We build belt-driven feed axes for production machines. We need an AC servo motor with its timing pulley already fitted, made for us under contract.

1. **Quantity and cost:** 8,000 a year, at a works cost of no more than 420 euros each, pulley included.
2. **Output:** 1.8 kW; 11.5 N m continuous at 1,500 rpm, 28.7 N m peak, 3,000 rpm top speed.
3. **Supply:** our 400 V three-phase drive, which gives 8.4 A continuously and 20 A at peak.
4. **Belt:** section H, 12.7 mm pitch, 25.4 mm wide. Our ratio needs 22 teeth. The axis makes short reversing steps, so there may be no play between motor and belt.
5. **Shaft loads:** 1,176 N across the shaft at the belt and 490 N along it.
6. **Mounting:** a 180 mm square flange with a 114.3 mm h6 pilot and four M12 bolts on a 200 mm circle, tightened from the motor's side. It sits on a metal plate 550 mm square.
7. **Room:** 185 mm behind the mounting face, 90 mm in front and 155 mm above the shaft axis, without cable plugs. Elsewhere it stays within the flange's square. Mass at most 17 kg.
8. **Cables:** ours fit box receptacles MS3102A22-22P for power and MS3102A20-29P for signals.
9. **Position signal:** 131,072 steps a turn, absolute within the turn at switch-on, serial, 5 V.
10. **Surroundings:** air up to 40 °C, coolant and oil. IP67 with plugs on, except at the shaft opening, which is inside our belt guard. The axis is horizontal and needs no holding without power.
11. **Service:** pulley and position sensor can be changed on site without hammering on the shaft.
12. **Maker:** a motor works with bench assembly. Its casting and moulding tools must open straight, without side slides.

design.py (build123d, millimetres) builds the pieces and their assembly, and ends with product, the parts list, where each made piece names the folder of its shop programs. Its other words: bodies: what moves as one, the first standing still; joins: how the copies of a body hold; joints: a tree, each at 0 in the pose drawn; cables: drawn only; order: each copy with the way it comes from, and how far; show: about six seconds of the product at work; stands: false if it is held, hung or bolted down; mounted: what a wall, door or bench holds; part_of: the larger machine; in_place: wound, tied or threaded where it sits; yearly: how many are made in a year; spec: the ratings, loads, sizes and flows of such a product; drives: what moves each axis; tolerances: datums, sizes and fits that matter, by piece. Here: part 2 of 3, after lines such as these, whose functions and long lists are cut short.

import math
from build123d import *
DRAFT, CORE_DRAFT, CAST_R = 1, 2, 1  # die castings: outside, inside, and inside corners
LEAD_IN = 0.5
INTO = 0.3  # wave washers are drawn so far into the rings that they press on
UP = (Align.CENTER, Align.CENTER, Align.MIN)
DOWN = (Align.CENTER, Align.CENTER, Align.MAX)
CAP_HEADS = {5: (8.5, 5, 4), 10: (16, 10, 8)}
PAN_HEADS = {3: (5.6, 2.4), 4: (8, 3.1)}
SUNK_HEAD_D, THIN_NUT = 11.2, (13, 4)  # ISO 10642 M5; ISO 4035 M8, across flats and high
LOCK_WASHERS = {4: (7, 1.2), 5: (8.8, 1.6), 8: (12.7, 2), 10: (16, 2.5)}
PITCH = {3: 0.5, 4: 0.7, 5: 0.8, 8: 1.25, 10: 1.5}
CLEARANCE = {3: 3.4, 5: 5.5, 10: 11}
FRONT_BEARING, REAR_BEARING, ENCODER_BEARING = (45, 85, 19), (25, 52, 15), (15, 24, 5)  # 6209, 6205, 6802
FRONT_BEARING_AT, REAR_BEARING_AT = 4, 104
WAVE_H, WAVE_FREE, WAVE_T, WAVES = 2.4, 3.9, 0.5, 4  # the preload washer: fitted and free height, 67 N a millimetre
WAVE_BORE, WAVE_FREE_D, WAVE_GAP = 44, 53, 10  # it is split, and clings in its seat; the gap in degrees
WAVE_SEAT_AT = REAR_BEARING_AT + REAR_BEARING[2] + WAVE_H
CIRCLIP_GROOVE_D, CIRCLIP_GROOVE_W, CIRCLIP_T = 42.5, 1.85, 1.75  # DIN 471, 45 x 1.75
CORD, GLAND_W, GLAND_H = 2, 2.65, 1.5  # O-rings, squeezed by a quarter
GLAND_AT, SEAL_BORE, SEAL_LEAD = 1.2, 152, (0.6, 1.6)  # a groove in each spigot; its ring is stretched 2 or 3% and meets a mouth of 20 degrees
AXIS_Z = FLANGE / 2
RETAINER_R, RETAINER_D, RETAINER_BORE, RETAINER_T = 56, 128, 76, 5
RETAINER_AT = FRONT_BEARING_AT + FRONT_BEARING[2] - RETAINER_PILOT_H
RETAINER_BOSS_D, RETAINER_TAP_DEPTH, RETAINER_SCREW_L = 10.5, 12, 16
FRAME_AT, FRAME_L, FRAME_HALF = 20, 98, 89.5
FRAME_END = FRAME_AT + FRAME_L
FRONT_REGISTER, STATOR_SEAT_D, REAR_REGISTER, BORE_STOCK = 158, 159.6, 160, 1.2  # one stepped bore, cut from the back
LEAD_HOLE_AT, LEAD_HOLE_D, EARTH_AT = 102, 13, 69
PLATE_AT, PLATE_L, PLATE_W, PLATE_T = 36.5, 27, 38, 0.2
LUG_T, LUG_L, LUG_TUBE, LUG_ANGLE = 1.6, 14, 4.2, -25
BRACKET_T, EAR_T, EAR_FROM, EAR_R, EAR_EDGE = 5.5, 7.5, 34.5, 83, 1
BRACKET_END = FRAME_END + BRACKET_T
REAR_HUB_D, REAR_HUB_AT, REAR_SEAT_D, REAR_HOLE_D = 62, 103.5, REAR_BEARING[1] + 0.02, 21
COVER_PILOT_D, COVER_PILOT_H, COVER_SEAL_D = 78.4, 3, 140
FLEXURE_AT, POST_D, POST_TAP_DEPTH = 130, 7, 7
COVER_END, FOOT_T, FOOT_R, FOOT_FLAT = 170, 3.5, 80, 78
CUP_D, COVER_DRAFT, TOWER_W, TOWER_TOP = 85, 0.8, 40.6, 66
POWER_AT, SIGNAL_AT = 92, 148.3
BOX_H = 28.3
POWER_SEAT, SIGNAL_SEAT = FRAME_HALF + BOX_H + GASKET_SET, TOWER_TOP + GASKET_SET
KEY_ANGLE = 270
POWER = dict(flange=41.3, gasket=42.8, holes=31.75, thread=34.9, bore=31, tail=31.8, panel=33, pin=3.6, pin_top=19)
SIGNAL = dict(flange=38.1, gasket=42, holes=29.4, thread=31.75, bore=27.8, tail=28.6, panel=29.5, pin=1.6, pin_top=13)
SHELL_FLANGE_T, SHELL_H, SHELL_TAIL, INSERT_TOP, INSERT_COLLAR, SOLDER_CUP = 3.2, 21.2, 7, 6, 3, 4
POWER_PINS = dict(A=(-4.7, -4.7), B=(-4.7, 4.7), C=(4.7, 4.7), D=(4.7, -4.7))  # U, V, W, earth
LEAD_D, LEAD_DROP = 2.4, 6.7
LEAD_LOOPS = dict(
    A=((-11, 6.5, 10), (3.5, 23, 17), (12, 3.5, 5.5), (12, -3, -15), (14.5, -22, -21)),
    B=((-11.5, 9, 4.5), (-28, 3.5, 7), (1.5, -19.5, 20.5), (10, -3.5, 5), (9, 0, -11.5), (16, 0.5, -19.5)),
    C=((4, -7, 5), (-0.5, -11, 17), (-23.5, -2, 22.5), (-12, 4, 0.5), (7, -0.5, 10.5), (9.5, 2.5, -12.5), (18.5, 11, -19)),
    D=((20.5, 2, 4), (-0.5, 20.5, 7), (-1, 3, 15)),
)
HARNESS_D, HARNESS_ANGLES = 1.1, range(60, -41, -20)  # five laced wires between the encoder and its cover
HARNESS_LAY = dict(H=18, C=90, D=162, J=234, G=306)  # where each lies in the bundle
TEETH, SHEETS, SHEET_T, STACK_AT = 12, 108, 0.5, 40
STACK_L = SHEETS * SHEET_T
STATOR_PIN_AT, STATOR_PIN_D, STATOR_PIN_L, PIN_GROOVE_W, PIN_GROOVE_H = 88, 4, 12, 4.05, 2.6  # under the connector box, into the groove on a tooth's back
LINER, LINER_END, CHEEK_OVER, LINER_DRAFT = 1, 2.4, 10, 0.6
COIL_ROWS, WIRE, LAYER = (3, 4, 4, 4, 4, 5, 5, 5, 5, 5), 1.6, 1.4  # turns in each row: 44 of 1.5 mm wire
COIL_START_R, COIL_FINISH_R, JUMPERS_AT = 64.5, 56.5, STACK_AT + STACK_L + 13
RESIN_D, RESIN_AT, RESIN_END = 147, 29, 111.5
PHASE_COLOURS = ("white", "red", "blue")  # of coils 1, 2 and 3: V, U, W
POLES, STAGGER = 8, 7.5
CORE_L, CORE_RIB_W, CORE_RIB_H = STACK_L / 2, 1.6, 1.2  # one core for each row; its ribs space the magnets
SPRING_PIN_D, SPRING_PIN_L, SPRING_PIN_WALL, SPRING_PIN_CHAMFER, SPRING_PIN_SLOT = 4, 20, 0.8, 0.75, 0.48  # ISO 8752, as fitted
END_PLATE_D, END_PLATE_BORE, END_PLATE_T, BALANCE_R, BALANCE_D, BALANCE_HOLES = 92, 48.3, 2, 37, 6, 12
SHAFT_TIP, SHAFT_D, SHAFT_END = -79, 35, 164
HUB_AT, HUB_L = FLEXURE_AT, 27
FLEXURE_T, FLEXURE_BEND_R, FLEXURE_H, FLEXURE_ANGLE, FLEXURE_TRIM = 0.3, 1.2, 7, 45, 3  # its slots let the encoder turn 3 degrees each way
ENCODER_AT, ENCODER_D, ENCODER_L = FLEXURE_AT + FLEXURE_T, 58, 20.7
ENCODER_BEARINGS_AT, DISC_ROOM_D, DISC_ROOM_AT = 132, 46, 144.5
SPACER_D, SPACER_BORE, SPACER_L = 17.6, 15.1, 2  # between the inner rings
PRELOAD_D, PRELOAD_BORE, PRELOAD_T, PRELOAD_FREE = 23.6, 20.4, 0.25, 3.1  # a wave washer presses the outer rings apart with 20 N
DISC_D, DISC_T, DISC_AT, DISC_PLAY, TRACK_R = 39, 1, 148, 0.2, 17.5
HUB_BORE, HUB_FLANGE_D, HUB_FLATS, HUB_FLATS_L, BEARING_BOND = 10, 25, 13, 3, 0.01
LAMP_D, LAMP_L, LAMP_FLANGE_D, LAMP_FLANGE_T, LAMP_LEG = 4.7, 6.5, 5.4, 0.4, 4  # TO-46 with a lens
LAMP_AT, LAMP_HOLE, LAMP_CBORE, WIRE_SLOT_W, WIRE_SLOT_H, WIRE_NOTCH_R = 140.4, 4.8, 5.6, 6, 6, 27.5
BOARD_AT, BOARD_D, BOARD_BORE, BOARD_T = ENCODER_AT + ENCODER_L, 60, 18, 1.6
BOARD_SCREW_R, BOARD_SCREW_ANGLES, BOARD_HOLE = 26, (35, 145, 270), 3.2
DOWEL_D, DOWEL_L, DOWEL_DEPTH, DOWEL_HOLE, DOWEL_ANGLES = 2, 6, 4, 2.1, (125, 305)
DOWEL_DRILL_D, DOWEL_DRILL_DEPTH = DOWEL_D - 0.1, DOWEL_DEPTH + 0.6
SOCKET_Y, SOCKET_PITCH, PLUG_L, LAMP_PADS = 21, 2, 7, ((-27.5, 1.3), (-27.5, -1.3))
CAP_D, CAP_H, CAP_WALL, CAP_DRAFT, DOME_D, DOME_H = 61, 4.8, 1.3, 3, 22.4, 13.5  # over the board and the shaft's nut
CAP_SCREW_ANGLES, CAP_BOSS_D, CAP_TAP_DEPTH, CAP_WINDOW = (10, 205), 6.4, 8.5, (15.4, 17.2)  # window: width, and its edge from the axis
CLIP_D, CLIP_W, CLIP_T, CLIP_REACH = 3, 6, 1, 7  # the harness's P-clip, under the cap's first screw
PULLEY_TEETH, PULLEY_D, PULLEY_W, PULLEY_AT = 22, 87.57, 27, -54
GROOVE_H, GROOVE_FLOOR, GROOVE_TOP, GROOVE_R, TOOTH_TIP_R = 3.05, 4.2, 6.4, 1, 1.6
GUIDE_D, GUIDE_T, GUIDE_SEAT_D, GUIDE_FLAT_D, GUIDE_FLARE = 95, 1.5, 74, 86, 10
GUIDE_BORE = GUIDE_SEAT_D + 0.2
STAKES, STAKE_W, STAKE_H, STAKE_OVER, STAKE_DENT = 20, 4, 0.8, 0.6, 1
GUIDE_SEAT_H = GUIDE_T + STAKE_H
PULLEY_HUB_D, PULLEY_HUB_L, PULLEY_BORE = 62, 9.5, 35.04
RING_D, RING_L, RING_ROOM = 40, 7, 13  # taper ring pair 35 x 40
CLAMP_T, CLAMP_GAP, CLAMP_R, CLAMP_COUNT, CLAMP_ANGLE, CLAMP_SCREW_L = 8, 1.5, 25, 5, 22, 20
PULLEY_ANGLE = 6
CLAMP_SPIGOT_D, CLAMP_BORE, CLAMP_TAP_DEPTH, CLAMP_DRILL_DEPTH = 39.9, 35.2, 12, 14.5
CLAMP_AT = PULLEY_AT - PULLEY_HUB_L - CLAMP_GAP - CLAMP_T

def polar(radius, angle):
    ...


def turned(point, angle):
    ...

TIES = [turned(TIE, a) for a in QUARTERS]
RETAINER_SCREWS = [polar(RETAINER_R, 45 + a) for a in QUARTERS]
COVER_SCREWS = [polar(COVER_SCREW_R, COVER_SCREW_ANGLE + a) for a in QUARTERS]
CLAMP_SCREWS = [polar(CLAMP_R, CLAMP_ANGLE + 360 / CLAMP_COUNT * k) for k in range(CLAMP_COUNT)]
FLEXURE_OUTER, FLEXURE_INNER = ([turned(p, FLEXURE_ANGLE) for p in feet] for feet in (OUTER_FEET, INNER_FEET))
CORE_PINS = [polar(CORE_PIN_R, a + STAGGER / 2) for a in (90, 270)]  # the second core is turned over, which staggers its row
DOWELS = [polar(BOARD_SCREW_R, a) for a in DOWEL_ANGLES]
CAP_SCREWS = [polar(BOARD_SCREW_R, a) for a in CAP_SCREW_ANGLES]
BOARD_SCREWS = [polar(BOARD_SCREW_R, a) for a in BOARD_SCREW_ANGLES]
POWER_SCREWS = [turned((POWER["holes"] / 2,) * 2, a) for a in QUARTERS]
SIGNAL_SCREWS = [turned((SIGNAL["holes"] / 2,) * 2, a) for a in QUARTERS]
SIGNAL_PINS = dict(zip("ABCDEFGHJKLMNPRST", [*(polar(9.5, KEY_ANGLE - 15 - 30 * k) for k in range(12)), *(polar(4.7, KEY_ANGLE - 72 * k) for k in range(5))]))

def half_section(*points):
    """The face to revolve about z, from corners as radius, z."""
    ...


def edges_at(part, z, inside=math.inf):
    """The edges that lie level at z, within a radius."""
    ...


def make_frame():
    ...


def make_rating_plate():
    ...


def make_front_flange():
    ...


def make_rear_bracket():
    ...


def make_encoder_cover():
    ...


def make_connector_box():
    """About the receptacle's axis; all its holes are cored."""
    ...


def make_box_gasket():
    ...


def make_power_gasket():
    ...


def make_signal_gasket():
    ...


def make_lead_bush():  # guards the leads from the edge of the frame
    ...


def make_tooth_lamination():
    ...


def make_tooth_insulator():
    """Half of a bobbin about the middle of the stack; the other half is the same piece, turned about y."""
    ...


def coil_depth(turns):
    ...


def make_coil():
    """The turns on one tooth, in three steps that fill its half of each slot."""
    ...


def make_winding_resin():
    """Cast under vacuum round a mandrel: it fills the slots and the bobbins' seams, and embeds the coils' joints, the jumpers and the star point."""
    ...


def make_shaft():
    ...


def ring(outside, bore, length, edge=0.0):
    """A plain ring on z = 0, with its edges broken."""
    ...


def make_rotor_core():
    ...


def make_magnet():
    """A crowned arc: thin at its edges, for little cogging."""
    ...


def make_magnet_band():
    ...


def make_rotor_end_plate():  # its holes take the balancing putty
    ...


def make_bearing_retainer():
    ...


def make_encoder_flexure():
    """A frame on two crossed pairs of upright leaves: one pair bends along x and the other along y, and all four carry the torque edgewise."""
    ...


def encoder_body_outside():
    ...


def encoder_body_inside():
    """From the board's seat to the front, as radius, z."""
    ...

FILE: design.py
def make_encoder_body():
    with BuildPart() as body:
        revolve(half_section(*encoder_body_outside(), *encoder_body_inside()), Axis.Z)
        with BuildSketch():  # the lamp's wires run out along a slot, and up a notch to the board
            SlotCenterPoint((-WIRE_NOTCH_R, 0), (-TRACK_R, 0), WIRE_SLOT_W)
        extrude(amount=WIRE_SLOT_H, mode=Mode.SUBTRACT)
        with BuildSketch():
            SlotCenterPoint((-ENCODER_D / 2 - 2, 0), (-WIRE_NOTCH_R, 0), WIRE_SLOT_W)
        extrude(amount=ENCODER_L, mode=Mode.SUBTRACT)
        with Locations(Location((-TRACK_R, 0, 0), (180, 0, 0))):
            CounterBoreHole(LAMP_HOLE / 2, LAMP_CBORE / 2, LAMP_AT - ENCODER_AT)
        with Locations(FLEXURE_INNER):
            Cylinder(3 / 2, POST_TAP_DEPTH, align=UP, mode=Mode.SUBTRACT)
        with Locations([(*p, ENCODER_L) for p in BOARD_SCREWS]):
            Cylinder(3 / 2, POST_TAP_DEPTH, align=DOWN, mode=Mode.SUBTRACT)
        with Locations([(*p, ENCODER_L) for p in CAP_SCREWS]):
            Cylinder(3 / 2, CAP_TAP_DEPTH, align=DOWN, mode=Mode.SUBTRACT)
        with Locations([(*p, ENCODER_L) for p in DOWELS]):
            Cylinder(DOWEL_D / 2, DOWEL_DEPTH, align=DOWN, mode=Mode.SUBTRACT)
            Cylinder(DOWEL_DRILL_D / 2, DOWEL_DRILL_DEPTH, align=DOWN, mode=Mode.SUBTRACT)
    return body.part


def encoder_hub_outline():
    """The outside from the front to the back, as radius, z."""
    r, shoulder, disc = ENCODER_BEARING[0] / 2, ENCODER_BEARINGS_AT + 2 * ENCODER_BEARING[2] + SPACER_L - HUB_AT, DISC_AT - HUB_AT
    return [(r - LEAD_IN, 0), (r - BEARING_BOND, LEAD_IN), (r - BEARING_BOND, shoulder), (r + 1.3, shoulder), (r + 1.3, disc - 2), (HUB_FLANGE_D / 2, disc - 2),
            (HUB_FLANGE_D / 2, disc), (r - DISC_PLAY / 2, disc), (r - DISC_PLAY / 2, HUB_L - LEAD_IN), (r - DISC_PLAY / 2 - LEAD_IN, HUB_L)]


def make_encoder_hub():
    r = HUB_BORE / 2
    with BuildPart() as hub:
        revolve(half_section(*encoder_hub_outline(), (r, HUB_L), (r, LEAD_IN), (r + LEAD_IN, 0)), Axis.Z)
        with BuildSketch(Plane.XY.offset(HUB_L)):  # a spanner turns the hub to the rotor's poles by these flats, and holds it while the nut is tightened
            with PolarLocations(HUB_FLATS / 2, 2):
                Rectangle(HUB_BORE, HUB_FLANGE_D, align=(Align.MIN, Align.CENTER))
        extrude(amount=-HUB_FLATS_L, mode=Mode.SUBTRACT)
    return hub.part


def make_bearing_spacer():
    return ring(SPACER_D, SPACER_BORE, SPACER_L)


def make_code_disc():
    return ring(DISC_D, ENCODER_BEARING[0], DISC_T)


def make_encoder_board():
    with BuildPart() as board:
        with BuildSketch():
            Circle(BOARD_D / 2)
            Circle(BOARD_BORE / 2, mode=Mode.SUBTRACT)
            with Locations(BOARD_SCREWS + CAP_SCREWS):
                Circle(BOARD_HOLE / 2, mode=Mode.SUBTRACT)
            with Locations(DOWELS):
                Circle(DOWEL_HOLE / 2, mode=Mode.SUBTRACT)
        extrude(amount=BOARD_T)
    return board.part


def cap_body(inset=0.0):
    """The cap's outside, or with an inset the room within it."""
    rim, dome, lid, top, lean = CAP_D / 2 - inset, DOME_D / 2 - inset, CAP_H - inset, DOME_H - inset, math.tan(math.radians(CAP_DRAFT))
    with BuildPart() as body:
        revolve(half_section((0, 0), (rim, 0), (rim - lid * lean, lid), (dome, lid), (dome - (top - lid) * lean, top), (0, top)), Axis.Z)
        fillet(edges_at(body, lid) + edges_at(body, top), 0.6 if inset else 1)
    return body.part


def cap_room():
    """The room within the cap, less the two screws' bosses."""
    with BuildPart() as room:
        add(cap_body(CAP_WALL))
        with BuildSketch(Plane.XY.offset(CAP_H)):
            for angle in CAP_SCREW_ANGLES:
                SlotCenterPoint(polar(CAP_D / 2, angle), polar(BOARD_SCREW_R, angle), CAP_BOSS_D)
        extrude(amount=-CAP_H, taper=DRAFT, mode=Mode.SUBTRACT)
    return room.part


def make_encoder_cap():
    """Keeps the harness off the board and off all that turns; it stands on the board's rim, with a window for the socket."""
    width, edge = CAP_WINDOW
    with BuildPart() as cap:
        add(cap_body())
        add(cap_room(), mode=Mode.SUBTRACT)
        with Locations((*CAP_SCREWS[1], CAP_H)):  # as high as the clip under the other screw
            Cone(CAP_BOSS_D / 2 - 0.1, CAP_BOSS_D / 2 - 0.2, 2 * CLIP_T, align=UP)
        with Locations(CAP_SCREWS):
            Hole(CLEARANCE[3] / 2)
        with BuildSketch():
            with Locations((0, edge)):
                RectangleRounded(width, CAP_D / 2, 1, align=(Align.CENTER, Align.MIN))
        extrude(amount=CAP_H, taper=-CAP_DRAFT, mode=Mode.SUBTRACT)
    return cap.part


# ---------------------------------------------------------------- pulley


def pulley_hub():
    hub = PULLEY_HUB_D / 2
    return [(hub - LEAD_IN, -PULLEY_HUB_L), (hub, LEAD_IN - PULLEY_HUB_L), (hub, -GUIDE_SEAT_H)]


def pulley_bore():
    """From the hub's end to the motor side."""
    room, r, floor, end = RING_D / 2, PULLEY_BORE / 2, RING_ROOM - PULLEY_HUB_L, PULLEY_W + GUIDE_SEAT_H
    return [(room + LEAD_IN, -PULLEY_HUB_L), (room, LEAD_IN - PULLEY_HUB_L), (room, floor), (r, floor), (r, end - LEAD_IN), (r + LEAD_IN, end)]


def pulley_teeth():
    with BuildSketch() as teeth:
        Circle(PULLEY_D / 2)
        with PolarLocations(PULLEY_D / 2 - GROOVE_H, PULLEY_TEETH, 180 / PULLEY_TEETH):
            Polygon((0, -GROOVE_FLOOR / 2), (GROOVE_H, -GROOVE_TOP / 2), (GROOVE_H, GROOVE_TOP / 2), (0, GROOVE_FLOOR / 2), align=None, mode=Mode.SUBTRACT)
        at_tip = lambda v: math.hypot(v.X, v.Y) > PULLEY_D / 2 - 0.01 and abs(v.Y) > 0.01
        fillet(teeth.vertices().filter_by(at_tip), TOOTH_TIP_R)
        fillet(teeth.vertices().filter_by(lambda v: math.hypot(v.X, v.Y) < PULLEY_D / 2 - GROOVE_H + 0.1), GROOVE_R)
    return teeth.sketch


def pulley_blank():
    """Before its flanges go on; z = 0 is the end of the teeth."""
    seat = [(GUIDE_SEAT_D / 2, -GUIDE_SEAT_H), (GUIDE_SEAT_D / 2, 0)]
    with BuildPart() as pulley:
        revolve(half_section(*pulley_hub(), *seat, *[(r, PULLEY_W - z) for r, z in seat[::-1]], *pulley_bore()[::-1]), Axis.Z)
        with BuildSketch():
            add(pulley_teeth())
            Circle(GUIDE_SEAT_D / 2, mode=Mode.SUBTRACT)
        extrude(amount=PULLEY_W)
        with Locations([(*p, -PULLEY_HUB_L) for p in CLAMP_SCREWS]):
            Cylinder(5 / 2, CLAMP_TAP_DEPTH, align=UP, mode=Mode.SUBTRACT)
            Cylinder((5 - PITCH[5]) / 2, CLAMP_DRILL_DEPTH, align=UP, mode=Mode.SUBTRACT)
    return pulley.part


def make_pulley():
    """As staked: each dent in a seat's face pushes a lug over the flange."""
    with BuildPart() as pulley:
        add(pulley_blank())
        for face in (-Plane.XY.offset(-GUIDE_SEAT_H), Plane.XY.offset(PULLEY_W + GUIDE_SEAT_H)):
            with BuildSketch(face):
                with PolarLocations(GUIDE_SEAT_D / 2, STAKES):
                    Rectangle(2 * STAKE_OVER, STAKE_W)
            extrude(amount=-STAKE_H)
            with BuildSketch(face):
                with PolarLocations(GUIDE_SEAT_D / 2 - STAKE_DENT, STAKES):
                    SlotOverall(STAKE_W, STAKE_DENT, rotation=90)
            extrude(amount=-STAKE_H, mode=Mode.SUBTRACT)
    return pulley.part


def make_pulley_flange():
    """Flat against the teeth at z = 0, flared away from the belt at its rim."""
    knee, rise = GUIDE_FLAT_D / 2, math.tan(math.radians(GUIDE_FLARE))
    rim, edge = (GUIDE_D / 2, (GUIDE_D / 2 - knee) * rise), GUIDE_T / math.cos(math.radians(GUIDE_FLARE))
    with BuildPart() as flange:
        with BuildSketch(Plane.XZ):
            with BuildLine():
                FilletPolyline((GUIDE_BORE / 2, 0), (knee, 0), rim, radius=4 + GUIDE_T)
                inner = [(GUIDE_BORE / 2, GUIDE_T), (knee - GUIDE_T * math.tan(math.radians(GUIDE_FLARE / 2)), GUIDE_T), (rim[0], rim[1] + edge)]
                FilletPolyline(*inner, radius=4)
                Line((GUIDE_BORE / 2, 0), inner[0])
                Line(rim, inner[-1])
            make_face()
        revolve(axis=Axis.Z)
    return flange.part


def clamp_plate_outline():
    """From the spigot's end to the outer face; z = 0 is the outer face."""
    spigot, r, end = CLAMP_SPIGOT_D / 2, PULLEY_HUB_D / 2, CLAMP_T + CLAMP_GAP + RING_ROOM - RING_L
    return [(spigot - 0.3, end), (spigot, end - 0.3), (spigot, CLAMP_T), (r - LEAD_IN, CLAMP_T), (r, CLAMP_T - LEAD_IN), (r, LEAD_IN), (r - LEAD_IN, 0)]


def make_clamp_plate():
    outside, r = clamp_plate_outline(), CLAMP_BORE / 2
    with BuildPart() as plate:
        revolve(half_section(*outside, (r, 0), (r, outside[0][1] - 0.3), (r + 0.3, outside[0][1])), Axis.Z)
        with Locations(CLAMP_SCREWS):
            Hole(CLEARANCE[5] / 2)
    return plate.part


# ---------------------------------------------------------------- bought parts


def make_taper_ring(outer):
    """One of a pair: pushed together along z, the inner closes on the shaft and the outer opens in the hub."""
    bore, out, length = SHAFT_D / 2 - 0.02, RING_D / 2 + 0.04, RING_L - 1  # as tightened
    cone = lambda z: out - 0.3 - (z - 0.5) * 0.3
    with BuildPart() as part:
        if outer:
            revolve(half_section((cone(1), 1), (out, 1), (out, RING_L), (cone(RING_L), RING_L)), Axis.Z)
        else:
            revolve(half_section((bore, 0), (cone(0), 0), (cone(length), length), (bore, length)), Axis.Z)
    return part.part


def make_bearing_ring(size, outer):
    """The inner ring with its raceway, or the outer ring with its seals and its row of balls."""
    bore, outside, width = size
    parting, lip = bore + 0.32 * (outside - bore), outside - 0.3 * (outside - bore)
    with BuildPart() as part:
        add(ring(outside, parting + 0.1, width, 0.3) if outer else ring(parting, bore, width, 0.3))
        with Locations((0, 0, width / 2)):
            Torus((bore + outside) / 4, 0.14 * (outside - bore) + (0 if outer else 0.03), mode=Mode.ADD if outer else Mode.SUBTRACT)
        if outer:
            with Locations((0, 0, 0), (0, 0, width)):
                Cylinder(lip / 2, 0.6, mode=Mode.SUBTRACT)
    return part.part


def make_wave_washer(outside, bore, thickness, height, waves=3, gap=0):
    """Whole, or split by a gap of so many degrees."""
    wave, angles = (height - thickness) / 2, range(gap // 2, 360, 10)
    edges = [Edge.make_spline([(*polar(d / 2, a), wave + wave * math.sin(math.radians(waves * a))) for a in angles], periodic=not gap) for d in (bore, outside)]
    with BuildPart() as washer:
        extrude(Face.make_surface_from_curves(*edges), amount=thickness, dir=(0, 0, 1))
    return washer.part


def make_circlip():
    inner, width, lug, gap, eye = CIRCLIP_GROOVE_D / 2, 4.7, 6.7, 5.6, 2.5
    across = gap / 2 + eye
    with BuildPart() as clip:
        with BuildSketch() as flat:
            with Locations((0, 0.2 * width)):
                Circle(inner + 0.8 * width)
            with Locations((-across, -0.6 * inner), (across, -0.6 * inner)):
                Rectangle(2 * eye, inner + lug, align=(Align.CENTER, Align.MAX))
            Circle(inner + lug, mode=Mode.INTERSECT)
            Circle(inner, mode=Mode.SUBTRACT)
            Rectangle(gap, inner + 2 * lug, align=(Align.CENTER, Align.MAX), mode=Mode.SUBTRACT)
            fillet(flat.vertices(), 0.7)
            with Locations([(s * across, -math.sqrt((inner + lug - eye) ** 2 - across**2)) for s in (1, -1)]):
                Circle(eye / 2, mode=Mode.SUBTRACT)
        extrude(amount=CIRCLIP_T)
    return clip.part


def make_o_ring(bore):
    with BuildPart() as seal:
        Torus((bore + CORD) / 2, CORD / 2)
    return seal.part


def make_cap_screw(d, length, knurls=0):
    head, height, socket = CAP_HEADS[d]
    with BuildPart() as screw:
        Cylinder(head / 2, height, align=UP)
        chamfer(screw.edges().group_by(Axis.Z)[-1], height / 10)
        Cylinder(d / 2, length, align=DOWN)
        chamfer(screw.edges().group_by(Axis.Z)[0], 0.6)
        with BuildSketch(Plane.XY.offset(height)):
            RegularPolygon(socket / 2, 6, major_radius=False)
        extrude(amount=-0.55 * height, mode=Mode.SUBTRACT)
        if knurls:
            with BuildSketch(Plane.XY.offset(height / 5)):
                with PolarLocations(head / 2 + 0.05, knurls):
                    RegularPolygon(0.25, 3, rotation=180)
            extrude(amount=height, mode=Mode.SUBTRACT)
    return screw.part


def make_pan_screw(d, length):
    head, height = PAN_HEADS[d]
    with BuildPart() as screw:
        Cylinder(head / 2, height, align=UP)
        fillet(screw.edges().group_by(Axis.Z)[-1], 0.56 * height)
        Cylinder(d / 2, length, align=DOWN)
        chamfer(screw.edges().group_by(Axis.Z)[0], 0.12 * d)
        with Locations((0, 0, height), Location((0, 0, height), (0, 0, 90))):
            Box(d, 0.22 * d, 0.55 * height, align=DOWN, mode=Mode.SUBTRACT)
    return screw.part


def make_sunk_screw(d, length):
    height = (SUNK_HEAD_D - d) / 2
    with BuildPart() as screw:
        revolve(half_section((0, 0), (SUNK_HEAD_D / 2, 0), (d / 2, -height), (d / 2, 0.5 - length), (d / 2 - 0.5, -length), (0, -length)), Axis.Z)
        with BuildSketch():
            RegularPolygon(0.3 * d, 6, major_radius=False)
        extrude(amount=-0.7 * height, mode=Mode.SUBTRACT)
    return screw.part


def make_dowel(d, length):
    with BuildPart() as dowel:
        Cylinder(d / 2, length, align=UP)
        chamfer(dowel.edges().filter_by(GeomType.CIRCLE), d / 10)
    return dowel.part


def make_spring_pin_pin():
    with BuildPart() as pin:
        with Locations((0, 0, -SPRING_PIN_L / 2)):
            Cylinder(SPRING_PIN_D / 2, SPRING_PIN_L)
            chamfer(pin.edges().filter_by(GeomType.CIRCLE), SPRING_PIN_CHAMFER, 0.5 * SPRING_PIN_WALL)
            Cylinder(SPRING_PIN_D / 2 - SPRING_PIN_WALL, SPRING_PIN_L, mode=Mode.SUBTRACT)
        with Locations((0, -SPRING_PIN_D / 2, -SPRING_PIN_L / 2)):
            Box(SPRING_PIN_SLOT, SPRING_PIN_D, SPRING_PIN_L, mode=Mode.SUBTRACT)
    return pin.part


def make_harness_clip():
    """Closed, about its screw; the wires run along y."""
    middle = CLIP_D / 2 + CLIP_T
    with BuildPart() as clip:
        with BuildSketch(Plane.XZ):
            with Locations((CLIP_REACH, middle)):
                Circle(middle)
            with Locations((-CLIP_W / 2, 0)):
                Rectangle(CLIP_REACH + CLIP_W / 2, 2 * CLIP_T, align=Align.MIN)
            with Locations((CLIP_REACH, middle)):
                Circle(CLIP_D / 2, mode=Mode.SUBTRACT)
        extrude(amount=CLIP_W / 2, both=True)
        fillet(clip.edges().filter_by(Axis.Z).group_by(Axis.X)[0], 0.4 * CLIP_W)
        Hole(CLEARANCE[3] / 2)
    return clip.part


def make_lock_washer(d):
    outside, section = LOCK_WASHERS[d]
    with BuildPart() as washer:
        add(ring(outside, max(outside - 2 * section, d + 0.1), section))
        with Locations(Location((outside / 2, 0, section / 2), (30, 0, 0))):
            Box(outside / 2, 0.12 * section + 0.1, 4 * section, mode=Mode.SUBTRACT)
    return washer.part


def make_nut():
    flats, height = THIN_NUT
    with BuildPart() as nut:
        with BuildSketch():
            RegularPolygon(flats / 2, 6, major_radius=False)
        extrude(amount=height)
        revolve(half_section((4, 0), (6.4, 0), (7.6, 0.8), (7.6, height - 0.8), (6.4, height), (4, height)), Axis.Z, mode=Mode.INTERSECT)
    return nut.part


def make_receptacle_shell(size, screws):
    """On its seat at z = 0; the coupling thread has 18 turns to the inch, and the key stands at -y."""
    r, pitch = size["thread"] / 2, 25.4 / 18
    crests = [SHELL_H - 1.4 - pitch * k for k in range(11)]
    thread = [p for z in crests for p in ((r - 0.7, z + 0.6), (r, z + 0.1), (r, z - 0.1), (r - 0.7, z - 0.6))]
    with BuildPart() as shell:
        with BuildSketch():
            RectangleRounded(size["flange"], size["flange"], 4)
        extrude(amount=SHELL_FLANGE_T)
        chamfer(shell.edges().group_by(Axis.Z)[-1], 0.4)
        revolve(half_section((0, SHELL_H), (r - 0.9, SHELL_H), *thread, (r - 0.7, 1), (size["tail"] / 2, 1), (size["tail"] / 2, -SHELL_TAIL), (0, -SHELL_TAIL)), Axis.Z)
        with Locations((0, 0, INSERT_TOP)):
            Cylinder(size["bore"] / 2, SHELL_H, align=UP, mode=Mode.SUBTRACT)
            with Locations(polar(size["bore"] / 2, KEY_ANGLE)):
                Box(1.6, 2.4, SHELL_H - INSERT_TOP - 1, align=UP)
        Hole(size["tail"] / 2 - 2)
        Cylinder(size["tail"] / 2 - 1, INSERT_COLLAR, mode=Mode.SUBTRACT)
        with Locations(screws):
            Hole(3.2 / 2)
    return shell.part


def make_receptacle_insert(size, pins):
    with BuildPart() as insert:
        with Locations((0, 0, INSERT_TOP)):
            Cylinder(size["tail"] / 2 - 2, SHELL_TAIL + INSERT_TOP, align=DOWN)
        Cylinder(size["tail"] / 2 - 1, INSERT_COLLAR)
        with Locations(list(pins.values())):
            Hole(size["pin"] / 2)
            Cylinder(size["pin"] / 2 + 0.5, INSERT_COLLAR, mode=Mode.SUBTRACT)
    return insert.part


def make_receptacle_pin(size):
    with BuildPart() as pin:
        with Locations((0, 0, size["pin_top"])):
            Cylinder(size["pin"] / 2, size["pin_top"] + SHELL_TAIL + SOLDER_CUP, align=DOWN)
        fillet(pin.edges().group_by(Axis.Z)[-1], 0.45 * size["pin"])
        Cylinder(size["pin"] / 2 + 0.5, INSERT_COLLAR)
    return pin.part


def make_earth_lug():
    """Bare ring terminal 2.5 mm2, M4; the wire leaves along x."""
    with BuildPart() as lug:
        with BuildSketch():
            Circle(4)
            Rectangle(4, 8, align=(Align.MIN, Align.CENTER))
            Circle(4.3 / 2, mode=Mode.SUBTRACT)
        extrude(amount=LUG_T)
        with BuildSketch(Plane.YZ.offset(4)):
            with Locations((0, LUG_T / 2)):
                RectangleRounded(8, LUG_T, 0.3)
        with BuildSketch(Plane.YZ.offset(7)):
            with Locations((0, LUG_TUBE / 2)):
                RectangleRounded(LUG_TUBE, LUG_TUBE, LUG_TUBE / 2 - 0.02)
        loft()
        with BuildSketch(Plane.YZ.offset(7)):
            with Locations((0, LUG_TUBE / 2)):
                Circle(LUG_TUBE / 2)
                Circle(2.6 / 2, mode=Mode.SUBTRACT)
        extrude(amount=LUG_L - 7)
    return lug.part


def make_lamp():
    with BuildPart() as lamp:
        Cylinder(LAMP_D / 2, LAMP_L, align=UP)
        fillet(lamp.edges().group_by(Axis.Z)[-1], 2)
        Cylinder(LAMP_FLANGE_D / 2, LAMP_FLANGE_T, align=UP)
        with Locations([(0, y) for _, y in LAMP_PADS]):
            Box(0.5, 0.5, LAMP_LEG, align=DOWN)
    return lamp.part


def make_board_socket():
    """JST PH side-entry header, five ways; its mouth is at +y, and the slot in its roof keys the plug."""
    with BuildPart() as socket:
        Box(13.9, 6, 5.5, align=UP)
        with Locations((0, 3, 0.7)):
            Box(11.9, 4.5, 4.2, align=(Align.CENTER, Align.MAX, Align.MIN), mode=Mode.SUBTRACT)
            Box(5, 4.5, 6, align=(Align.CENTER, Align.MAX, Align.MIN), mode=Mode.SUBTRACT)
    return socket.part


def make_board_plug():
    with BuildPart() as plug:
        with Locations((0, -1.5, 0.7)):
            Box(11.96, PLUG_L, 4.2, align=(Align.CENTER, Align.MIN, Align.MIN))
            Box(4.8, PLUG_L, 4.8, align=(Align.CENTER, Align.MIN, Align.MIN))
    return plug.part


# ---------------------------------------------------------------- places


def at(z, point=(0, 0), turn=0, back=False):
    """A place z behind the mounting face; back: the piece's z points to the pulley."""
    return Location(Plane((0, 0, AXIS_Z), x_dir=(0, 1, 0), z_dir=(1, 0, 0))) * Pos(*point, z) * Rot(Z=turn) * Rot(Y=180 * back)


def on_top(z, height, point=(0, 0), turn=0):
    """A place above the axis, z behind the mounting face."""
    return Location((z + point[0], point[1], AXIS_Z + height), (0, 0, turn))


TOOTH_ANGLES = [360 / TEETH * k for k in range(TEETH)]
STACK_MID = STACK_AT + STACK_L / 2
SPACER_AT = ENCODER_BEARINGS_AT + ENCODER_BEARING[2]
RING_AT = PULLEY_AT - PULLEY_HUB_L + RING_ROOM - RING_L
BOARD_TOP = BOARD_AT + BOARD_T
CAP_TOP = BOARD_TOP + CAP_H

if __name__ == "__main__":
    lamination, insulator, coil, magnet = make_tooth_lamination(), make_tooth_insulator(), make_coil(), make_magnet()
    core, core_pin, end_plate, guide, dowel = make_rotor_core(), make_spring_pin_pin(), make_rotor_end_plate(), make_pulley_flange(), make_dowel(DOWEL_D, DOWEL_L)
    small_inner, small_outer = make_bearing_ring(ENCODER_BEARING, False), make_bearing_ring(ENCODER_BEARING, True)
    tie_bolt, retainer_screw, clamp_screw = make_cap_screw(10, 120, knurls=48), make_sunk_screw(5, RETAINER_SCREW_L), make_cap_screw(5, CLAMP_SCREW_L)
    m3 = {length: make_pan_screw(3, length) for length in (6, 8, 16, 40)}
    washer = {d: make_lock_washer(d) for d in LOCK_WASHERS}
    power_pin, signal_pin = make_receptacle_pin(POWER), make_receptacle_pin(SIGNAL)
    small_bearings = [at(ENCODER_BEARINGS_AT), at(SPACER_AT + SPACER_L)]
    shell_screws = [on_top(POWER_AT, POWER_SEAT + SHELL_FLANGE_T, p) for p in POWER_SCREWS] + [on_top(SIGNAL_AT, SIGNAL_SEAT + SHELL_FLANGE_T, p) for p in SIGNAL_SCREWS]
    over = {d: Pos(Z=section) for d, (_, section) in LOCK_WASHERS.items()}
    earth = on_top(EARTH_AT, FRAME_HALF, turn=LUG_ANGLE)
    assembly = Compound(children=[
        at(0) * make_front_flange(),  # Front flange-1
        at(FRAME_AT) * make_frame(),  # Frame-1
        on_top(PLATE_AT, FRAME_HALF) * make_rating_plate(),  # Rating plate-1
        at(FRAME_END) * make_rear_bracket(),  # Rear bracket-1
        at(FRAME_AT + GLAND_AT + GLAND_W / 2) * make_o_ring(FRONT_REGISTER - 2 * GLAND_H),  # Flange O-ring-1
        at(FRAME_END - GLAND_AT - GLAND_W / 2) * make_o_ring(REAR_REGISTER - 2 * GLAND_H),  # Frame O-ring-1
        *[at(FRAME_END + EAR_T, p) * washer[10] for p in TIES],  # Tie bolt washer
        *[at(FRAME_END + EAR_T, p) * over[10] * tie_bolt for p in TIES],  # Tie bolt
        *[at(STACK_AT + k * SHEET_T, turn=a) * lamination for a in TOOTH_ANGLES for k in range(SHEETS)],  # Stator lamination
        *[at(STACK_MID, turn=a, back=side) * insulator for a in TOOTH_ANGLES for side in (False, True)],  # Tooth insulator
        *[at(STACK_MID, turn=a) * coil for a in TOOTH_ANGLES],  # Stator coil
        at(RESIN_AT) * make_winding_resin(),  # Winding resin-1
        on_top(STATOR_PIN_AT, FRAME_HALF - STATOR_PIN_L) * make_dowel(STATOR_PIN_D, STATOR_PIN_L),  # Stator pin-1
        at(0) * make_shaft(),  # Shaft-1
        *[at(STACK_AT) * core, at(STACK_AT + STACK_L, turn=STAGGER, back=True) * core],  # Rotor core
        *[at(STACK_MID + SPRING_PIN_L / 2, p) * core_pin for p in CORE_PINS],  # Core pin
        *[at(z) * end_plate for z in (STACK_AT - END_PLATE_T, STACK_AT + STACK_L)],  # Rotor end plate
        *[at(STACK_AT + 0.05 + row * CORE_L, turn=360 / POLES * k + row * STAGGER) * magnet for row in (0, 1) for k in range(POLES)],  # Rotor magnet
        at(STACK_AT) * make_magnet_band(),  # Magnet band-1
        at(FRONT_BEARING_AT) * make_bearing_ring(FRONT_BEARING, False),  # Front bearing inner ring-1
        at(FRONT_BEARING_AT) * make_bearing_ring(FRONT_BEARING, True),  # Front bearing outer ring-1
        at(FRONT_BEARING_AT - CIRCLIP_T) * make_circlip(),  # Circlip-1
        at(RETAINER_AT) * make_bearing_retainer(),  # Bearing retainer-1
        *[at(RETAINER_AT + RETAINER_T, p) * retainer_screw for p in RETAINER_SCREWS],  # Retainer screw with thread lock
        at(REAR_BEARING_AT) * make_bearing_ring(REAR_BEARING, False),  # Rear bearing inner ring-1
        at(REAR_BEARING_AT) * make_bearing_ring(REAR_BEARING, True),  # Rear bearing outer ring-1
        at(WAVE_SEAT_AT, back=True) * make_wave_washer(REAR_SEAT_D, WAVE_BORE, WAVE_T, WAVE_H + INTO, WAVES, WAVE_GAP),  # Wave washer-1
        on_top(LEAD_HOLE_AT, FRAME_HALF) * make_lead_bush(),  # Lead bush-1
        earth * make_earth_lug(),  # Earth lug-1
        earth * Pos(Z=LUG_T) * washer[4],  # Earth washer-1
        earth * Pos(Z=LUG_T) * over[4] * make_pan_screw(4, 8),  # Earth screw-1
        on_top(POWER_AT, FRAME_HALF) * make_box_gasket(),  # Box gasket-1
        on_top(POWER_AT, FRAME_HALF) * make_connector_box(),  # Connector box-1
        on_top(POWER_AT, FRAME_HALF + BOX_H) * make_power_gasket(),  # Power gasket-1
        on_top(POWER_AT, POWER_SEAT) * make_receptacle_shell(POWER, POWER_SCREWS),  # Power receptacle-1
        on_top(POWER_AT, POWER_SEAT) * make_receptacle_insert(POWER, POWER_PINS),  # Power insert-1
        *[on_top(POWER_AT, POWER_SEAT, p) * power_pin for p in POWER_PINS.values()],  # Power pin
        *[place * m3[40] for place in shell_screws[:4]],  # Power screw with thread lock
        *[place * m3[8] for place in shell_screws[4:]],  # Signal screw with thread lock
        at(FLEXURE_AT, turn=FLEXURE_ANGLE) * make_encoder_flexure(),  # Encoder flexure-1
        at(ENCODER_AT) * make_encoder_body(),  # Encoder body-1
        at(HUB_AT) * make_encoder_hub(),  # Encoder hub-1
        *[place * small_inner for place in small_bearings],  # Encoder bearing inner ring
        *[place * small_outer for place in small_bearings],  # Encoder bearing outer ring
        at(SPACER_AT) * make_bearing_spacer(),  # Encoder bearing spacer-1
        at(SPACER_AT) * make_wave_washer(PRELOAD_D, PRELOAD_BORE, PRELOAD_T, SPACER_L + INTO),  # Encoder wave washer-1
        at(DISC_AT) * make_code_disc(),  # Code disc-1
        at(LAMP_AT - LAMP_FLANGE_T, (-TRACK_R, 0)) * make_lamp(),  # Encoder LED-1
        *[at(BOARD_AT - DOWEL_DEPTH, p) * dowel for p in DOWELS],  # Board dowel
        at(BOARD_AT) * make_encoder_board(),  # Encoder board-1
        at(BOARD_TOP, (0, SOCKET_Y)) * make_board_socket(),  # Board socket-1
        at(BOARD_TOP, (0, SOCKET_Y)) * make_board_plug(),  # Harness plug-1
        *[at(FLEXURE_AT, p, back=True) * m3[6] for p in FLEXURE_INNER],  # Encoder screw with thread lock
        *[at(ENCODER_AT, p) * m3[6] for p in FLEXURE_OUTER],  # Encoder screw with thread lock
        *[at(BOARD_TOP, p) * m3[6] for p in BOARD_SCREWS],  # Encoder screw with thread lock
        at(HUB_AT + HUB_L) * washer[8],  # Encoder nut washer-1
        at(HUB_AT + HUB_L) * over[8] * make_nut(),  # Encoder nut-1
        at(BOARD_TOP) * make_encoder_cap(),  # Encoder cap-1
        at(CAP_TOP, CAP_SCREWS[0], turn=CAP_SCREW_ANGLES[0]) * make_harness_clip(),  # Harness clip-1
        *[at(CAP_TOP + 2 * CLIP_T, p) * m3[16] for p in CAP_SCREWS],  # Cap screw with thread lock
        at(BRACKET_END - GLAND_H / 2) * make_o_ring(COVER_SEAL_D),  # Cover O-ring-1
        at(BRACKET_END) * make_encoder_cover(),  # Encoder cover-1
        *[at(BRACKET_END + FOOT_T, p) * m3[8] for p in COVER_SCREWS],  # Cover screw with thread lock
        on_top(SIGNAL_AT, TOWER_TOP) * make_signal_gasket(),  # Signal gasket-1
        on_top(SIGNAL_AT, SIGNAL_SEAT) * make_receptacle_shell(SIGNAL, SIGNAL_SCREWS),  # Signal receptacle-1
        on_top(SIGNAL_AT, SIGNAL_SEAT) * make_receptacle_insert(SIGNAL, SIGNAL_PINS),  # Signal insert-1
        *[on_top(SIGNAL_AT, SIGNAL_SEAT, p) * signal_pin for p in SIGNAL_PINS.values()],  # Signal pin
        at(PULLEY_AT, turn=PULLEY_ANGLE) * make_pulley(),  # Timing pulley-1
        *[at(PULLEY_AT, back=True) * guide, at(PULLEY_AT + PULLEY_W) * guide],  # Pulley flange
        at(RING_AT) * make_taper_ring(outer=True),  # Outer taper ring-1
        at(RING_AT) * make_taper_ring(outer=False),  # Inner taper ring-1
        at(CLAMP_AT, turn=PULLEY_ANGLE) * make_clamp_plate(),  # Clamp plate-1
        *[at(CLAMP_AT, turned(p, PULLEY_ANGLE), back=True) * washer[5] for p in CLAMP_SCREWS],  # Clamp washer
        *[at(CLAMP_AT, turned(p, PULLEY_ANGLE), back=True) * over[5] * clamp_screw for p in CLAMP_SCREWS],  # Clamp screw
    ])


# ---------------------------------------------------------------- wiring


def spot(radius, angle, z):
    x, y = polar(radius, angle)
    return [z, x, AXIS_Z + y]


def wire(d, colour, *points):
    return {"d": d, "finish": f"{colour} plastic", "through": [["housing", *p] for p in points]}


def coil_start(k, side=0):
    """On the back of coil k: where its winding begins, on the outer step."""
    return spot(COIL_START_R, 90 + TOOTH_ANGLES[k] + side, STACK_AT + STACK_L + LINER_END + coil_depth(COIL_ROWS[-1]))


def coil_finish(k, side=0):
    return spot(COIL_FINISH_R, 90 + TOOTH_ANGLES[k] + side, STACK_AT + STACK_L + LINER_END + coil_depth(COIL_ROWS[1]))


def jumper(k, colour):
    """From the finish of coil k to the start of the next coil of its phase, a quarter turn on."""
    radii = [COIL_FINISH_R + (COIL_START_R - COIL_FINISH_R) * n / 6 for n in range(1, 6)]
    return wire(2, colour, [coil_finish(k)], *[[spot(r, 90 + TOOTH_ANGLES[k] + 15 * n, JUMPERS_AT)] for n, r in enumerate(radii, 1)], [coil_start((k + 3) % TEETH)])


def star_link(k):
    return wire(2, "black", [coil_finish(k, 2)], [spot(COIL_FINISH_R, 105 + TOOTH_ANGLES[k], JUMPERS_AT - 1.5)], [coil_finish(k + 1, -2)])


def bent(d, colour, *corners):
    """A wire from corner to corner, with bends of three diameters' radius."""
    radius, corners = 3 * d + 0.1, [Vector(*corner) for corner in corners]
    ways = [(end - start).normalized() for start, end in zip(corners, corners[1:])]
    points = [(corners[0], ways[0])]
    for corner, before, after in zip(corners[1:], ways, ways[1:]):
        angle, side = before.get_angle(after), (after - before * before.dot(after)).normalized()
        start, steps = corner - before * radius * math.tan(math.radians(angle / 2)), math.ceil(angle / 15)
        for c, s in (polar(1, angle * k / steps) for k in range(steps + 1)):
            points.append((start + (before * s + side * (1 - c)) * radius, before * c + side * s))
    return wire(d, colour, *[[list(point), list(way)] for point, way in [*points, (corners[-1], ways[-1])]])


def solder_cup(z, seat, pin, drop):
    """Where a wire leaves its pin, and its first corner below."""
    return [[z + pin[0], pin[1], AXIS_Z + seat - SHELL_TAIL - SOLDER_CUP - down] for down in (0, drop)]


def power_lead(pin, colour, *end):
    loop = [tuple(on_top(POWER_AT, FRAME_HALF + height, (x, y)).position) for x, y, height in LEAD_LOOPS[pin]]
    return bent(LEAD_D, colour, *solder_cup(POWER_AT, POWER_SEAT, POWER_PINS[pin], LEAD_DROP), *loop, *end)


def lug_axis(along):
    return tuple(on_top(EARTH_AT, FRAME_HALF + LUG_TUBE / 2, polar(along, LUG_ANGLE)).position)


def beside(corners, offset):
    """The corners of a wire that keeps its place in a bundle, given the bundle's corners and its offset at the first."""
    ways = [(end - start).normalized() for start, end in zip(corners, corners[1:])]
    points = [corners[0] + offset]
    for corner, before, after in zip(corners[1:], ways, ways[1:] + ways[-1:]):
        offset = offset - before * offset.dot(before + after) / before.dot(before + after)
        points.append(corner + offset)
    return [tuple(point) for point in points]


def harness_wire(way, pin, colour):
    """Down the side of the cup and back through the clip, so that the plug is reached with the cover held beside the motor."""
    r = (BOARD_SCREW_R + CLIP_REACH) / math.cos(math.radians(HARNESS_ANGLES.step / 2))
    bundle = [*(Vector(spot(r, a, SIGNAL_AT)) for a in HARNESS_ANGLES), *(Vector(spot(r, a, CAP_TOP + CLIP_T + CLIP_D / 2)) for a in HARNESS_ANGLES[::-1])]
    along, across = polar((CLIP_D - HARNESS_D) / 2, HARNESS_LAY[pin])
    offset = Vector(along, *polar(across, HARNESS_ANGLES[0] + HARNESS_ANGLES.step / 2))
    plug = [[BOARD_TOP + 2.8, (3 - way) * SOCKET_PITCH, AXIS_Z + z] for z in (CAP_D / 2 + 1.2 * HARNESS_D * way, SOCKET_Y + PLUG_L - 1.5)]
    return bent(HARNESS_D, colour, *solder_cup(SIGNAL_AT, SIGNAL_SEAT, SIGNAL_PINS[pin], 5), *beside(bundle, offset), *plug)


def lamp_wire(pad, colour):
    (x, y), leg = pad, LAMP_AT - LAMP_FLANGE_T - LAMP_LEG
    return wire(0.7, colour, [[leg, -TRACK_R, AXIS_Z + y], [-1, 0, 0]], [[ENCODER_AT + 2, (x - TRACK_R) / 2, AXIS_Z + y], [0, -1, 0]],
                [[leg, x, AXIS_Z + y], [1, 0, 0]], [[BOARD_AT, x, AXIS_Z + y], [1, 0, 0]])


# ---------------------------------------------------------------- product

FRONT, BACK, ABOVE = [-1, 0, 0], [1, 0, 0], [0, 0, 1]
GENERAL = "ISO 2768-mK"
BLACK, OLIVE = "#17181d paint", "#303326 zinc"


def copies(name, count, first=1):
    return [f"{name}-{k}" for k in range(first, first + count)]


def put(names, way, travel):
    return {"put": [names] if isinstance(names, str) else names, "from": way, "travel": travel}


def made(folder, material, finish, **more):
    return {"folder": folder, "material": material, "finish": finish, **more}


def bought(name, material, finish, grams, **more):
    return {"bought": name, "material": material, "finish": finish, "grams": grams, **more}


def fit(d, z, size, **more):
    return {"at": [d / 2, 0, z], "size": size, **more}


def level(d, z, band):
    return {"at": [d / 2, 0, z], "place": band}


def tooth_steps(t):
    """Stack one tooth, close its bobbin round it and wind it."""
    side = [0, *polar(1, TOOTH_ANGLES[t])]
    return [*[put(sheet, BACK, 3) for sheet in copies("Stator lamination", SHEETS, t * SHEETS + 1)],
            put(f"Tooth insulator-{2 * t + 1}", side, 30), put(f"Tooth insulator-{2 * t + 2}", [-v for v in side], 30),
            {"put": [f"Stator coil-{t + 1}"], "in_place": "wound"}]


POWER_UNIT = "MS3102A22-22P circular receptacle, 4 pins, 500 V 46 A, shell in conductive olive zinc-cobalt"
SIGNAL_UNIT = "MS3102A20-29P circular receptacle, 17 pins, 500 V 13 A, shell in conductive olive zinc-cobalt"
FRONT_UNIT = "sealed deep-groove ball bearing 6209-2RS C3, 45 x 85 x 19"
CLAMP_UNIT = "taper locking ring pair 35 x 40 x 7, slit, 138 N m"
ENCODER_SCREWS = "Encoder screw with thread lock"
MAGNETS, CORES, SHEETS_OF_STATOR = copies("Rotor magnet", 2 * POLES), copies("Rotor core", 2), copies("Stator lamination", TEETH * SHEETS)

product = {
    "name": "AC servo motor 1.8 kW with timing pulley",
    "yearly": 8000,
    "part_of": "feed axis of a machine",  # which has the belt and its guard
    "stands": False,
    "mounted": ["Front flange-1"],
    "pieces": {
        "Front flange": made("front_flange", "aluminium A380", BLACK),
        "Frame": made("frame", "aluminium 6063-T6", BLACK),
        "Rear bracket": made("rear_bracket", "aluminium A380", BLACK),
        "Encoder cover": made("encoder_cover", "aluminium A380", BLACK),
        "Connector box": made("connector_box", "aluminium A380", BLACK),
        "Rating plate": made("rating_plate", "PET", "#c3cacb plastic"),
        "Box gasket": made("box_gasket", "rubber NBR", "black rubber"),
        "Power gasket": made("power_gasket", "rubber NBR", "black rubber"),
        "Signal gasket": made("signal_gasket", "rubber NBR", "black rubber"),
        "Lead bush": made("lead_bush", "rubber NBR", "black rubber"),
        "Stator lamination": made("stator_lamination", "electrical steel M400-50A", "grey steel"),
        "Tooth insulator": made("tooth_insulator", "PBT-GF30 V0", "#e6dfc8 plastic"),
        "Shaft": made("shaft", "steel C45", "bright steel"),
        "Rotor core": made("rotor_core", "sintered steel", "grey steel"),
        "Rotor end plate": made("rotor_end_plate", "stainless steel 304", "stainless steel"),
        "Bearing retainer": made("bearing_retainer", "mild steel S235", "zinc steel"),
        "Encoder flexure": made("encoder_flexure", "stainless spring steel 301", "stainless steel"),
        "Encoder body": made("encoder_body", "aluminium 6061-T6", "aluminium"),
        "Encoder hub": made("encoder_hub", "stainless steel 303", "stainless steel"),
        "Encoder bearing spacer": made("encoder_bearing_spacer", "stainless steel 303", "stainless steel"),
        "Encoder cap": made("encoder_cap", "PBT-GF30 V0", "black plastic"),
        "Encoder board": made("encoder_board", "FR4", "green plastic"),
        "Timing pulley": made("timing_pulley", "sintered steel", "#75605a steel", set=True),
        "Pulley flange": made("pulley_flange", "steel DC01", "#7f7a4e steel"),
        "Clamp plate": made("clamp_plate", "steel C45", "#77705a steel"),
        "Stator coil": bought("enamelled copper wire 1.5 mm, class F, 7.2 m in 44 turns", "copper", "copper", 113),
        "Winding resin": bought("filled epoxy potting resin, class F, 20 kV/mm", "epoxy", "#3a2c22 plastic", 410),
        "Rotor magnet": bought("neodymium arc magnet N42SH, 32 x 27 x 5, nickel plated, unmagnetised", "neodymium", "nickel", 26),
        "Core pin": bought(f"slotted spring pin ISO 8752 {SPRING_PIN_D} x {SPRING_PIN_L}, heavy duty, 11.24 kN", "spring steel", "oiled spring steel", 1.172),
        "Magnet band": bought("aramid tape with epoxy resin, 0.3 mm", "aramid", "#c9a83c plastic", 6.5),
        "Front bearing inner ring": bought(FRONT_UNIT, "bearing steel", "bright steel", 140),
        "Front bearing outer ring": bought(FRONT_UNIT, "bearing steel", "bright steel", 270),
        "Rear bearing inner ring": {"bought": "BEARING 6205"},  # clearance C3, sealed and greased for life
        "Rear bearing outer ring": {"bought": "BEARING 6205"},
        "Encoder bearing inner ring": {"bought": "BEARING 6802"},  # 2Z: greased for life, with shields that do not rub and so do not heat the encoder
        "Encoder bearing outer ring": {"bought": "BEARING 6802"},
        "Wave washer": bought(f"split wave spring washer for bearing 6205, {WAVES} waves, clings in a bore of 52, free {WAVE_FREE_D} x {WAVE_BORE + 1} x {WAVE_T}, free height {WAVE_FREE}, 100 N at {WAVE_H}",
                              "spring steel", "bright steel", 2.3, flexible=True),
        "Encoder wave washer": bought(f"wave spring washer for bearing 6802, {PRELOAD_D} x {PRELOAD_BORE} x {PRELOAD_T}, free height {PRELOAD_FREE}, 20 N at {SPACER_L}",
                                      "spring steel", "bright steel", 0.22, flexible=True),
        "Circlip": bought("shaft circlip DIN 471 45 x 1.75, groove 42.5 x 1.85", "spring steel", "blackened spring steel", 7.2, flexible=True),
        "Flange O-ring": {"bought": f"ORING {SEAL_BORE}x{CORD}", "material": "rubber NBR"},  # these two are drawn stretched into their grooves
        "Frame O-ring": {"bought": f"ORING {SEAL_BORE}x{CORD}", "material": "rubber NBR"},
        "Cover O-ring": {"bought": f"ORING {COVER_SEAL_D}x{CORD}", "material": "rubber NBR"},
        "Tie bolt": {"bought": "ISO4762 M10x120", "finish": "#55585e steel"},
        "Tie bolt washer": bought("spring lock washer M10, DIN 7980, square section, 10.2 x 16 x 2.5", "zinc steel", "#55585e steel", 1.96),
        "Retainer screw with thread lock": {"bought": f"ISO10642 M5x{RETAINER_SCREW_L}", "finish": "blackened steel"},
        "Clamp screw": {"bought": f"ISO4762 M5x{CLAMP_SCREW_L}", "finish": "blackened steel"},
        "Clamp washer": bought("spring lock washer M5, DIN 7980, square section, 5.1 x 8.8 x 1.6", "zinc steel", "blackened steel", 0.43),
        "Outer taper ring": bought(CLAMP_UNIT, "steel", "bright steel", 7),
        "Inner taper ring": bought(CLAMP_UNIT, "steel", "bright steel", 7),
        "Earth lug": bought("bare ring terminal 2.5 mm2, M4", "copper, tinned", "tin", 1.2),
        "Earth washer": bought("spring lock washer M4, DIN 7980, square section, 4.1 x 7 x 1.2", "zinc steel", "zinc steel", 0.19),
        "Earth screw": {"bought": "ISO7045 M4x8"},
        "Power receptacle": bought(POWER_UNIT, "aluminium", OLIVE, 26),
        "Power insert": bought(POWER_UNIT, "rubber CR", "black plastic", 10),
        "Power pin": bought(POWER_UNIT, "brass", "silver", 2.6),
        "Signal receptacle": bought(SIGNAL_UNIT, "aluminium", OLIVE, 23),
        "Signal insert": bought(SIGNAL_UNIT, "rubber CR", "black plastic", 8),
        "Signal pin": bought(SIGNAL_UNIT, "brass", "silver", 0.45),
        "Power screw with thread lock": bought("cross-recessed pan head screw DIN 7985 M3 x 40, class 8.8", "steel", "#4a4640 steel", 2.1,
                                               threads=[{"male": True, "d": 3, "pitch": PITCH[3], "from": [0, 0, 0], "to": [0, 0, -40]}]),
        "Signal screw with thread lock": {"bought": "ISO7045 M3x8", "finish": "#4a4640 steel"},
        "Cover screw with thread lock": {"bought": "ISO7045 M3x8", "finish": "#4a4640 steel"},
        ENCODER_SCREWS: {"bought": "ISO7045 M3x6"},
        "Cap screw with thread lock": {"bought": "ISO7045 M3x16"},
        "Stator pin": {"bought": f"ISO2338 {STATOR_PIN_D}x{STATOR_PIN_L}"},
        "Board dowel": {"bought": f"ISO2338 {DOWEL_D}x{DOWEL_L}"},
        "Harness clip": bought(f"nylon P-clip {CLIP_D} mm, {CLIP_W} wide, M3", "PA6", "white plastic", 0.2, flexible=True),
        "Encoder nut": {"bought": "ISO4035 M8"},
        "Encoder nut washer": bought("spring lock washer M8, DIN 7980, square section, 8.1 x 12.7 x 2", "zinc steel", "zinc steel", 0.99),
        "Code disc": bought(f"chrome-on-glass encoder disc {DISC_D} x 15 x {DISC_T} for iC-PN3924, 1024 lines with two nonius tracks", "glass", "clear", 2.5),
        "Encoder LED": bought("infrared point LED iC-TL85, 850 nm, 50 mA, in TO-46 with collimating lens", "steel", "nickel", 0.3),
        "Board socket": bought("JST S5B-PH-SM4-TB socket, 5 ways, 2 A", "PA6", "#efe9d8 plastic", 0.6),
        "Harness plug": bought("JST PHR-5 plug, 5 ways, 2 A", "PA6", "white plastic", 0.4),
    },
    "bodies": {
        "housing": [],
        "rotor": ["Shaft-1", *CORES, *copies("Core pin", 2), *copies("Rotor end plate", 2), *MAGNETS, "Magnet band-1", "Front bearing inner ring-1", "Circlip-1",
                  "Rear bearing inner ring-1", "Encoder hub-1", *copies("Encoder bearing inner ring", 2), "Encoder bearing spacer-1", "Code disc-1", "Encoder nut washer-1", "Encoder nut-1",
                  "Timing pulley-1", *copies("Pulley flange", 2), "Outer taper ring-1", "Inner taper ring-1", "Clamp plate-1", *copies("Clamp washer", CLAMP_COUNT), *copies("Clamp screw", CLAMP_COUNT)],
    },
    "joins": [
        *[[f"Stator lamination-{k}", f"Stator lamination-{k + 1}", "glue"] for k in range(1, TEETH * SHEETS) if k % SHEETS],  # bonding varnish
        # Shrunk and bonded: the frame goes on at 150 deg C, with 0.35 of play, down to its shoulder, and retaining compound fills the rough edges
        *[[sheet, other, "glue"] for sheet in SHEETS_OF_STATOR[::SHEETS] for other in ("Frame-1", "Winding resin-1")],
        ["Stator pin-1", "Frame-1", "press"],
        *[[f"Tooth insulator-{2 * t + 1}", f"Tooth insulator-{2 * t + 2}", "glue"] for t in range(TEETH)],  # wound over; the potting resin runs into the lap
        *[["Winding resin-1", coil, "glue"] for coil in copies("Stator coil", TEETH)],
        *[[pin, core, "press"] for pin in copies("Core pin", 2) for core in CORES],
        *[[core, "Shaft-1", "press"] for core in CORES],  # shrunk on at 250 deg C before the magnets are glued
        *[[plate, core, "glue"] for plate, core in zip(copies("Rotor end plate", 2), CORES)],  # with the magnets, once the cores are cold
        *[[magnet, CORES[k // POLES], "glue"] for k, magnet in enumerate(MAGNETS)],
        *[["Magnet band-1", magnet, "glue"] for magnet in MAGNETS],
        ["Front bearing inner ring-1", "Shaft-1", "press"],
        ["Rear bearing inner ring-1", "Shaft-1", "press"],
        ["Wave washer-1", "Rear bracket-1", "press"],  # closed by 1 mm to go in, it springs open against its seat
        ["Lead bush-1", "Frame-1", "snap"],
        ["Rating plate-1", "Frame-1", "glue"],
        *[[ring, "Encoder hub-1", "glue"] for ring in copies("Encoder bearing inner ring", 2)],
        *[[ring, "Encoder body-1", "glue"] for ring in copies("Encoder bearing outer ring", 2)],  # the glue sets while the wave washer holds them apart
        *[[pin, "Encoder body-1", "press"] for pin in copies("Board dowel", 2)],
        ["Code disc-1", "Encoder hub-1", "glue"],
        ["Encoder LED-1", "Encoder body-1", "glue"],
        ["Board socket-1", "Encoder board-1", "solder"],
        ["Harness plug-1", "Board socket-1", "press"],  # held by its contacts and a friction lock, and pulled out by hand
        *[["Timing pulley-1", flange, "stake"] for flange in copies("Pulley flange", 2)],
        # The taper rings slide in freely, are wedged by the five clamp screws at 6 N m to hold 120 N m, and let go when these are undone
        ["Inner taper ring-1", "Shaft-1", "press"],
        ["Outer taper ring-1", "Timing pulley-1", "press"],
    ],
    "joints": [{"name": "shaft", "type": "hinge", "on": "housing", "moves": "rotor", "at": [0, 0, AXIS_Z], "axis": FRONT}],
    "drives": [{"joint": "shaft", "by": ["Stator coil-1", "Rotor core-1"], "rated": 11.5, "peak": 28.7, "speed": 3000 * 6, "brake": False}],
    # Rails, both from the drive in its cabinet, which has the fuses, the current limit and the overload trip, and whose stop button cuts the power stage:
    # - 400 V three-phase, 8.4 A rated and 20 A peak, for 1.6 N m/A: power pins A (U), B (V), C (W), by 2 mm2 ETFE leads, soldered and sleeved,
    #   to coils 2, 1 and 12; four coils in series a phase, star point on coils 9 to 11; pin D is earth, to its own lug on bare metal of the frame,
    #   which earths the box by its lip, and the receptacle's shell by the box's studs.
    "cables": [
        power_lead("A", "red", coil_start(1)),
        power_lead("B", "white", coil_start(0)),
        power_lead("C", "blue", coil_start(11)),
        power_lead("D", "green", lug_axis(LUG_L + 15.5), lug_axis(LUG_L - 2)),
        *[jumper(k % TEETH, PHASE_COLOURS[k % 3]) for k in range(-1, 8)],
        star_link(8),
        star_link(9),
        *[harness_wire(way, pin, colour) for way, (pin, colour) in enumerate(zip("GHJCD", ("black", "red", "green", "blue", "white")), 1)],
        *[lamp_wire(pad, colour) for pad, colour in zip(LAMP_PADS, ("red", "black"))],
    ],
    "order": [
        *[{"group": f"tooth {t + 1}", "steps": tooth_steps(t)} for t in range(TEETH)],
        {"group": "stator ring", "steps": [  # the coils are joined in star and surge-tested before the resin is poured
            *[put(f"@tooth {t + 1}", BACK, 80) for t in range(TEETH)],
            {"put": ["Winding resin-1"], "in_place": "poured"},
        ]},
        {"group": "stator", "steps": [{"put": ["Frame-1"]}, put("Stator pin-1", ABOVE, 15), put("@stator ring", BACK, 100), put("Lead bush-1", ABOVE, 20)]},
        {"group": "cores", "steps": [{"put": ["Rotor core-1"]}, put(copies("Core pin", 2), BACK, 15), put("Rotor core-2", BACK, 15)]},
        {"group": "rotor", "steps": [
            {"put": ["Shaft-1"]},
            put("Rotor end plate-1", BACK, 130),
            put("@cores", BACK, 130),
            *[put(magnet, [0, *polar(1, 90 + 360 / POLES * k + k // POLES * STAGGER)], 15) for k, magnet in enumerate(MAGNETS)],
            put("Rotor end plate-2", BACK, 80),
            {"put": ["Magnet band-1"], "in_place": "wound"},  # then the rotor is magnetised in a fixture of eight poles, and balanced
            put(["Rear bearing inner ring-1", "Rear bearing outer ring-1"], BACK, 70),
            put("Bearing retainer-1", FRONT, 115),
            put(["Front bearing inner ring-1", "Front bearing outer ring-1"], FRONT, 110),
            put("Circlip-1", FRONT, 90),
        ]},
        {"group": "spindle", "steps": [
            {"put": ["Encoder hub-1"]},
            put(["Encoder bearing inner ring-2", "Encoder bearing outer ring-2"], FRONT, 20),
            put(["Encoder bearing spacer-1", "Encoder wave washer-1"], FRONT, 15),
            put(["Encoder bearing inner ring-1", "Encoder bearing outer ring-1"], FRONT, 15),
        ]},
        {"group": "board unit", "steps": [{"put": ["Encoder board-1"]}, put("Board socket-1", BACK, 10)]},
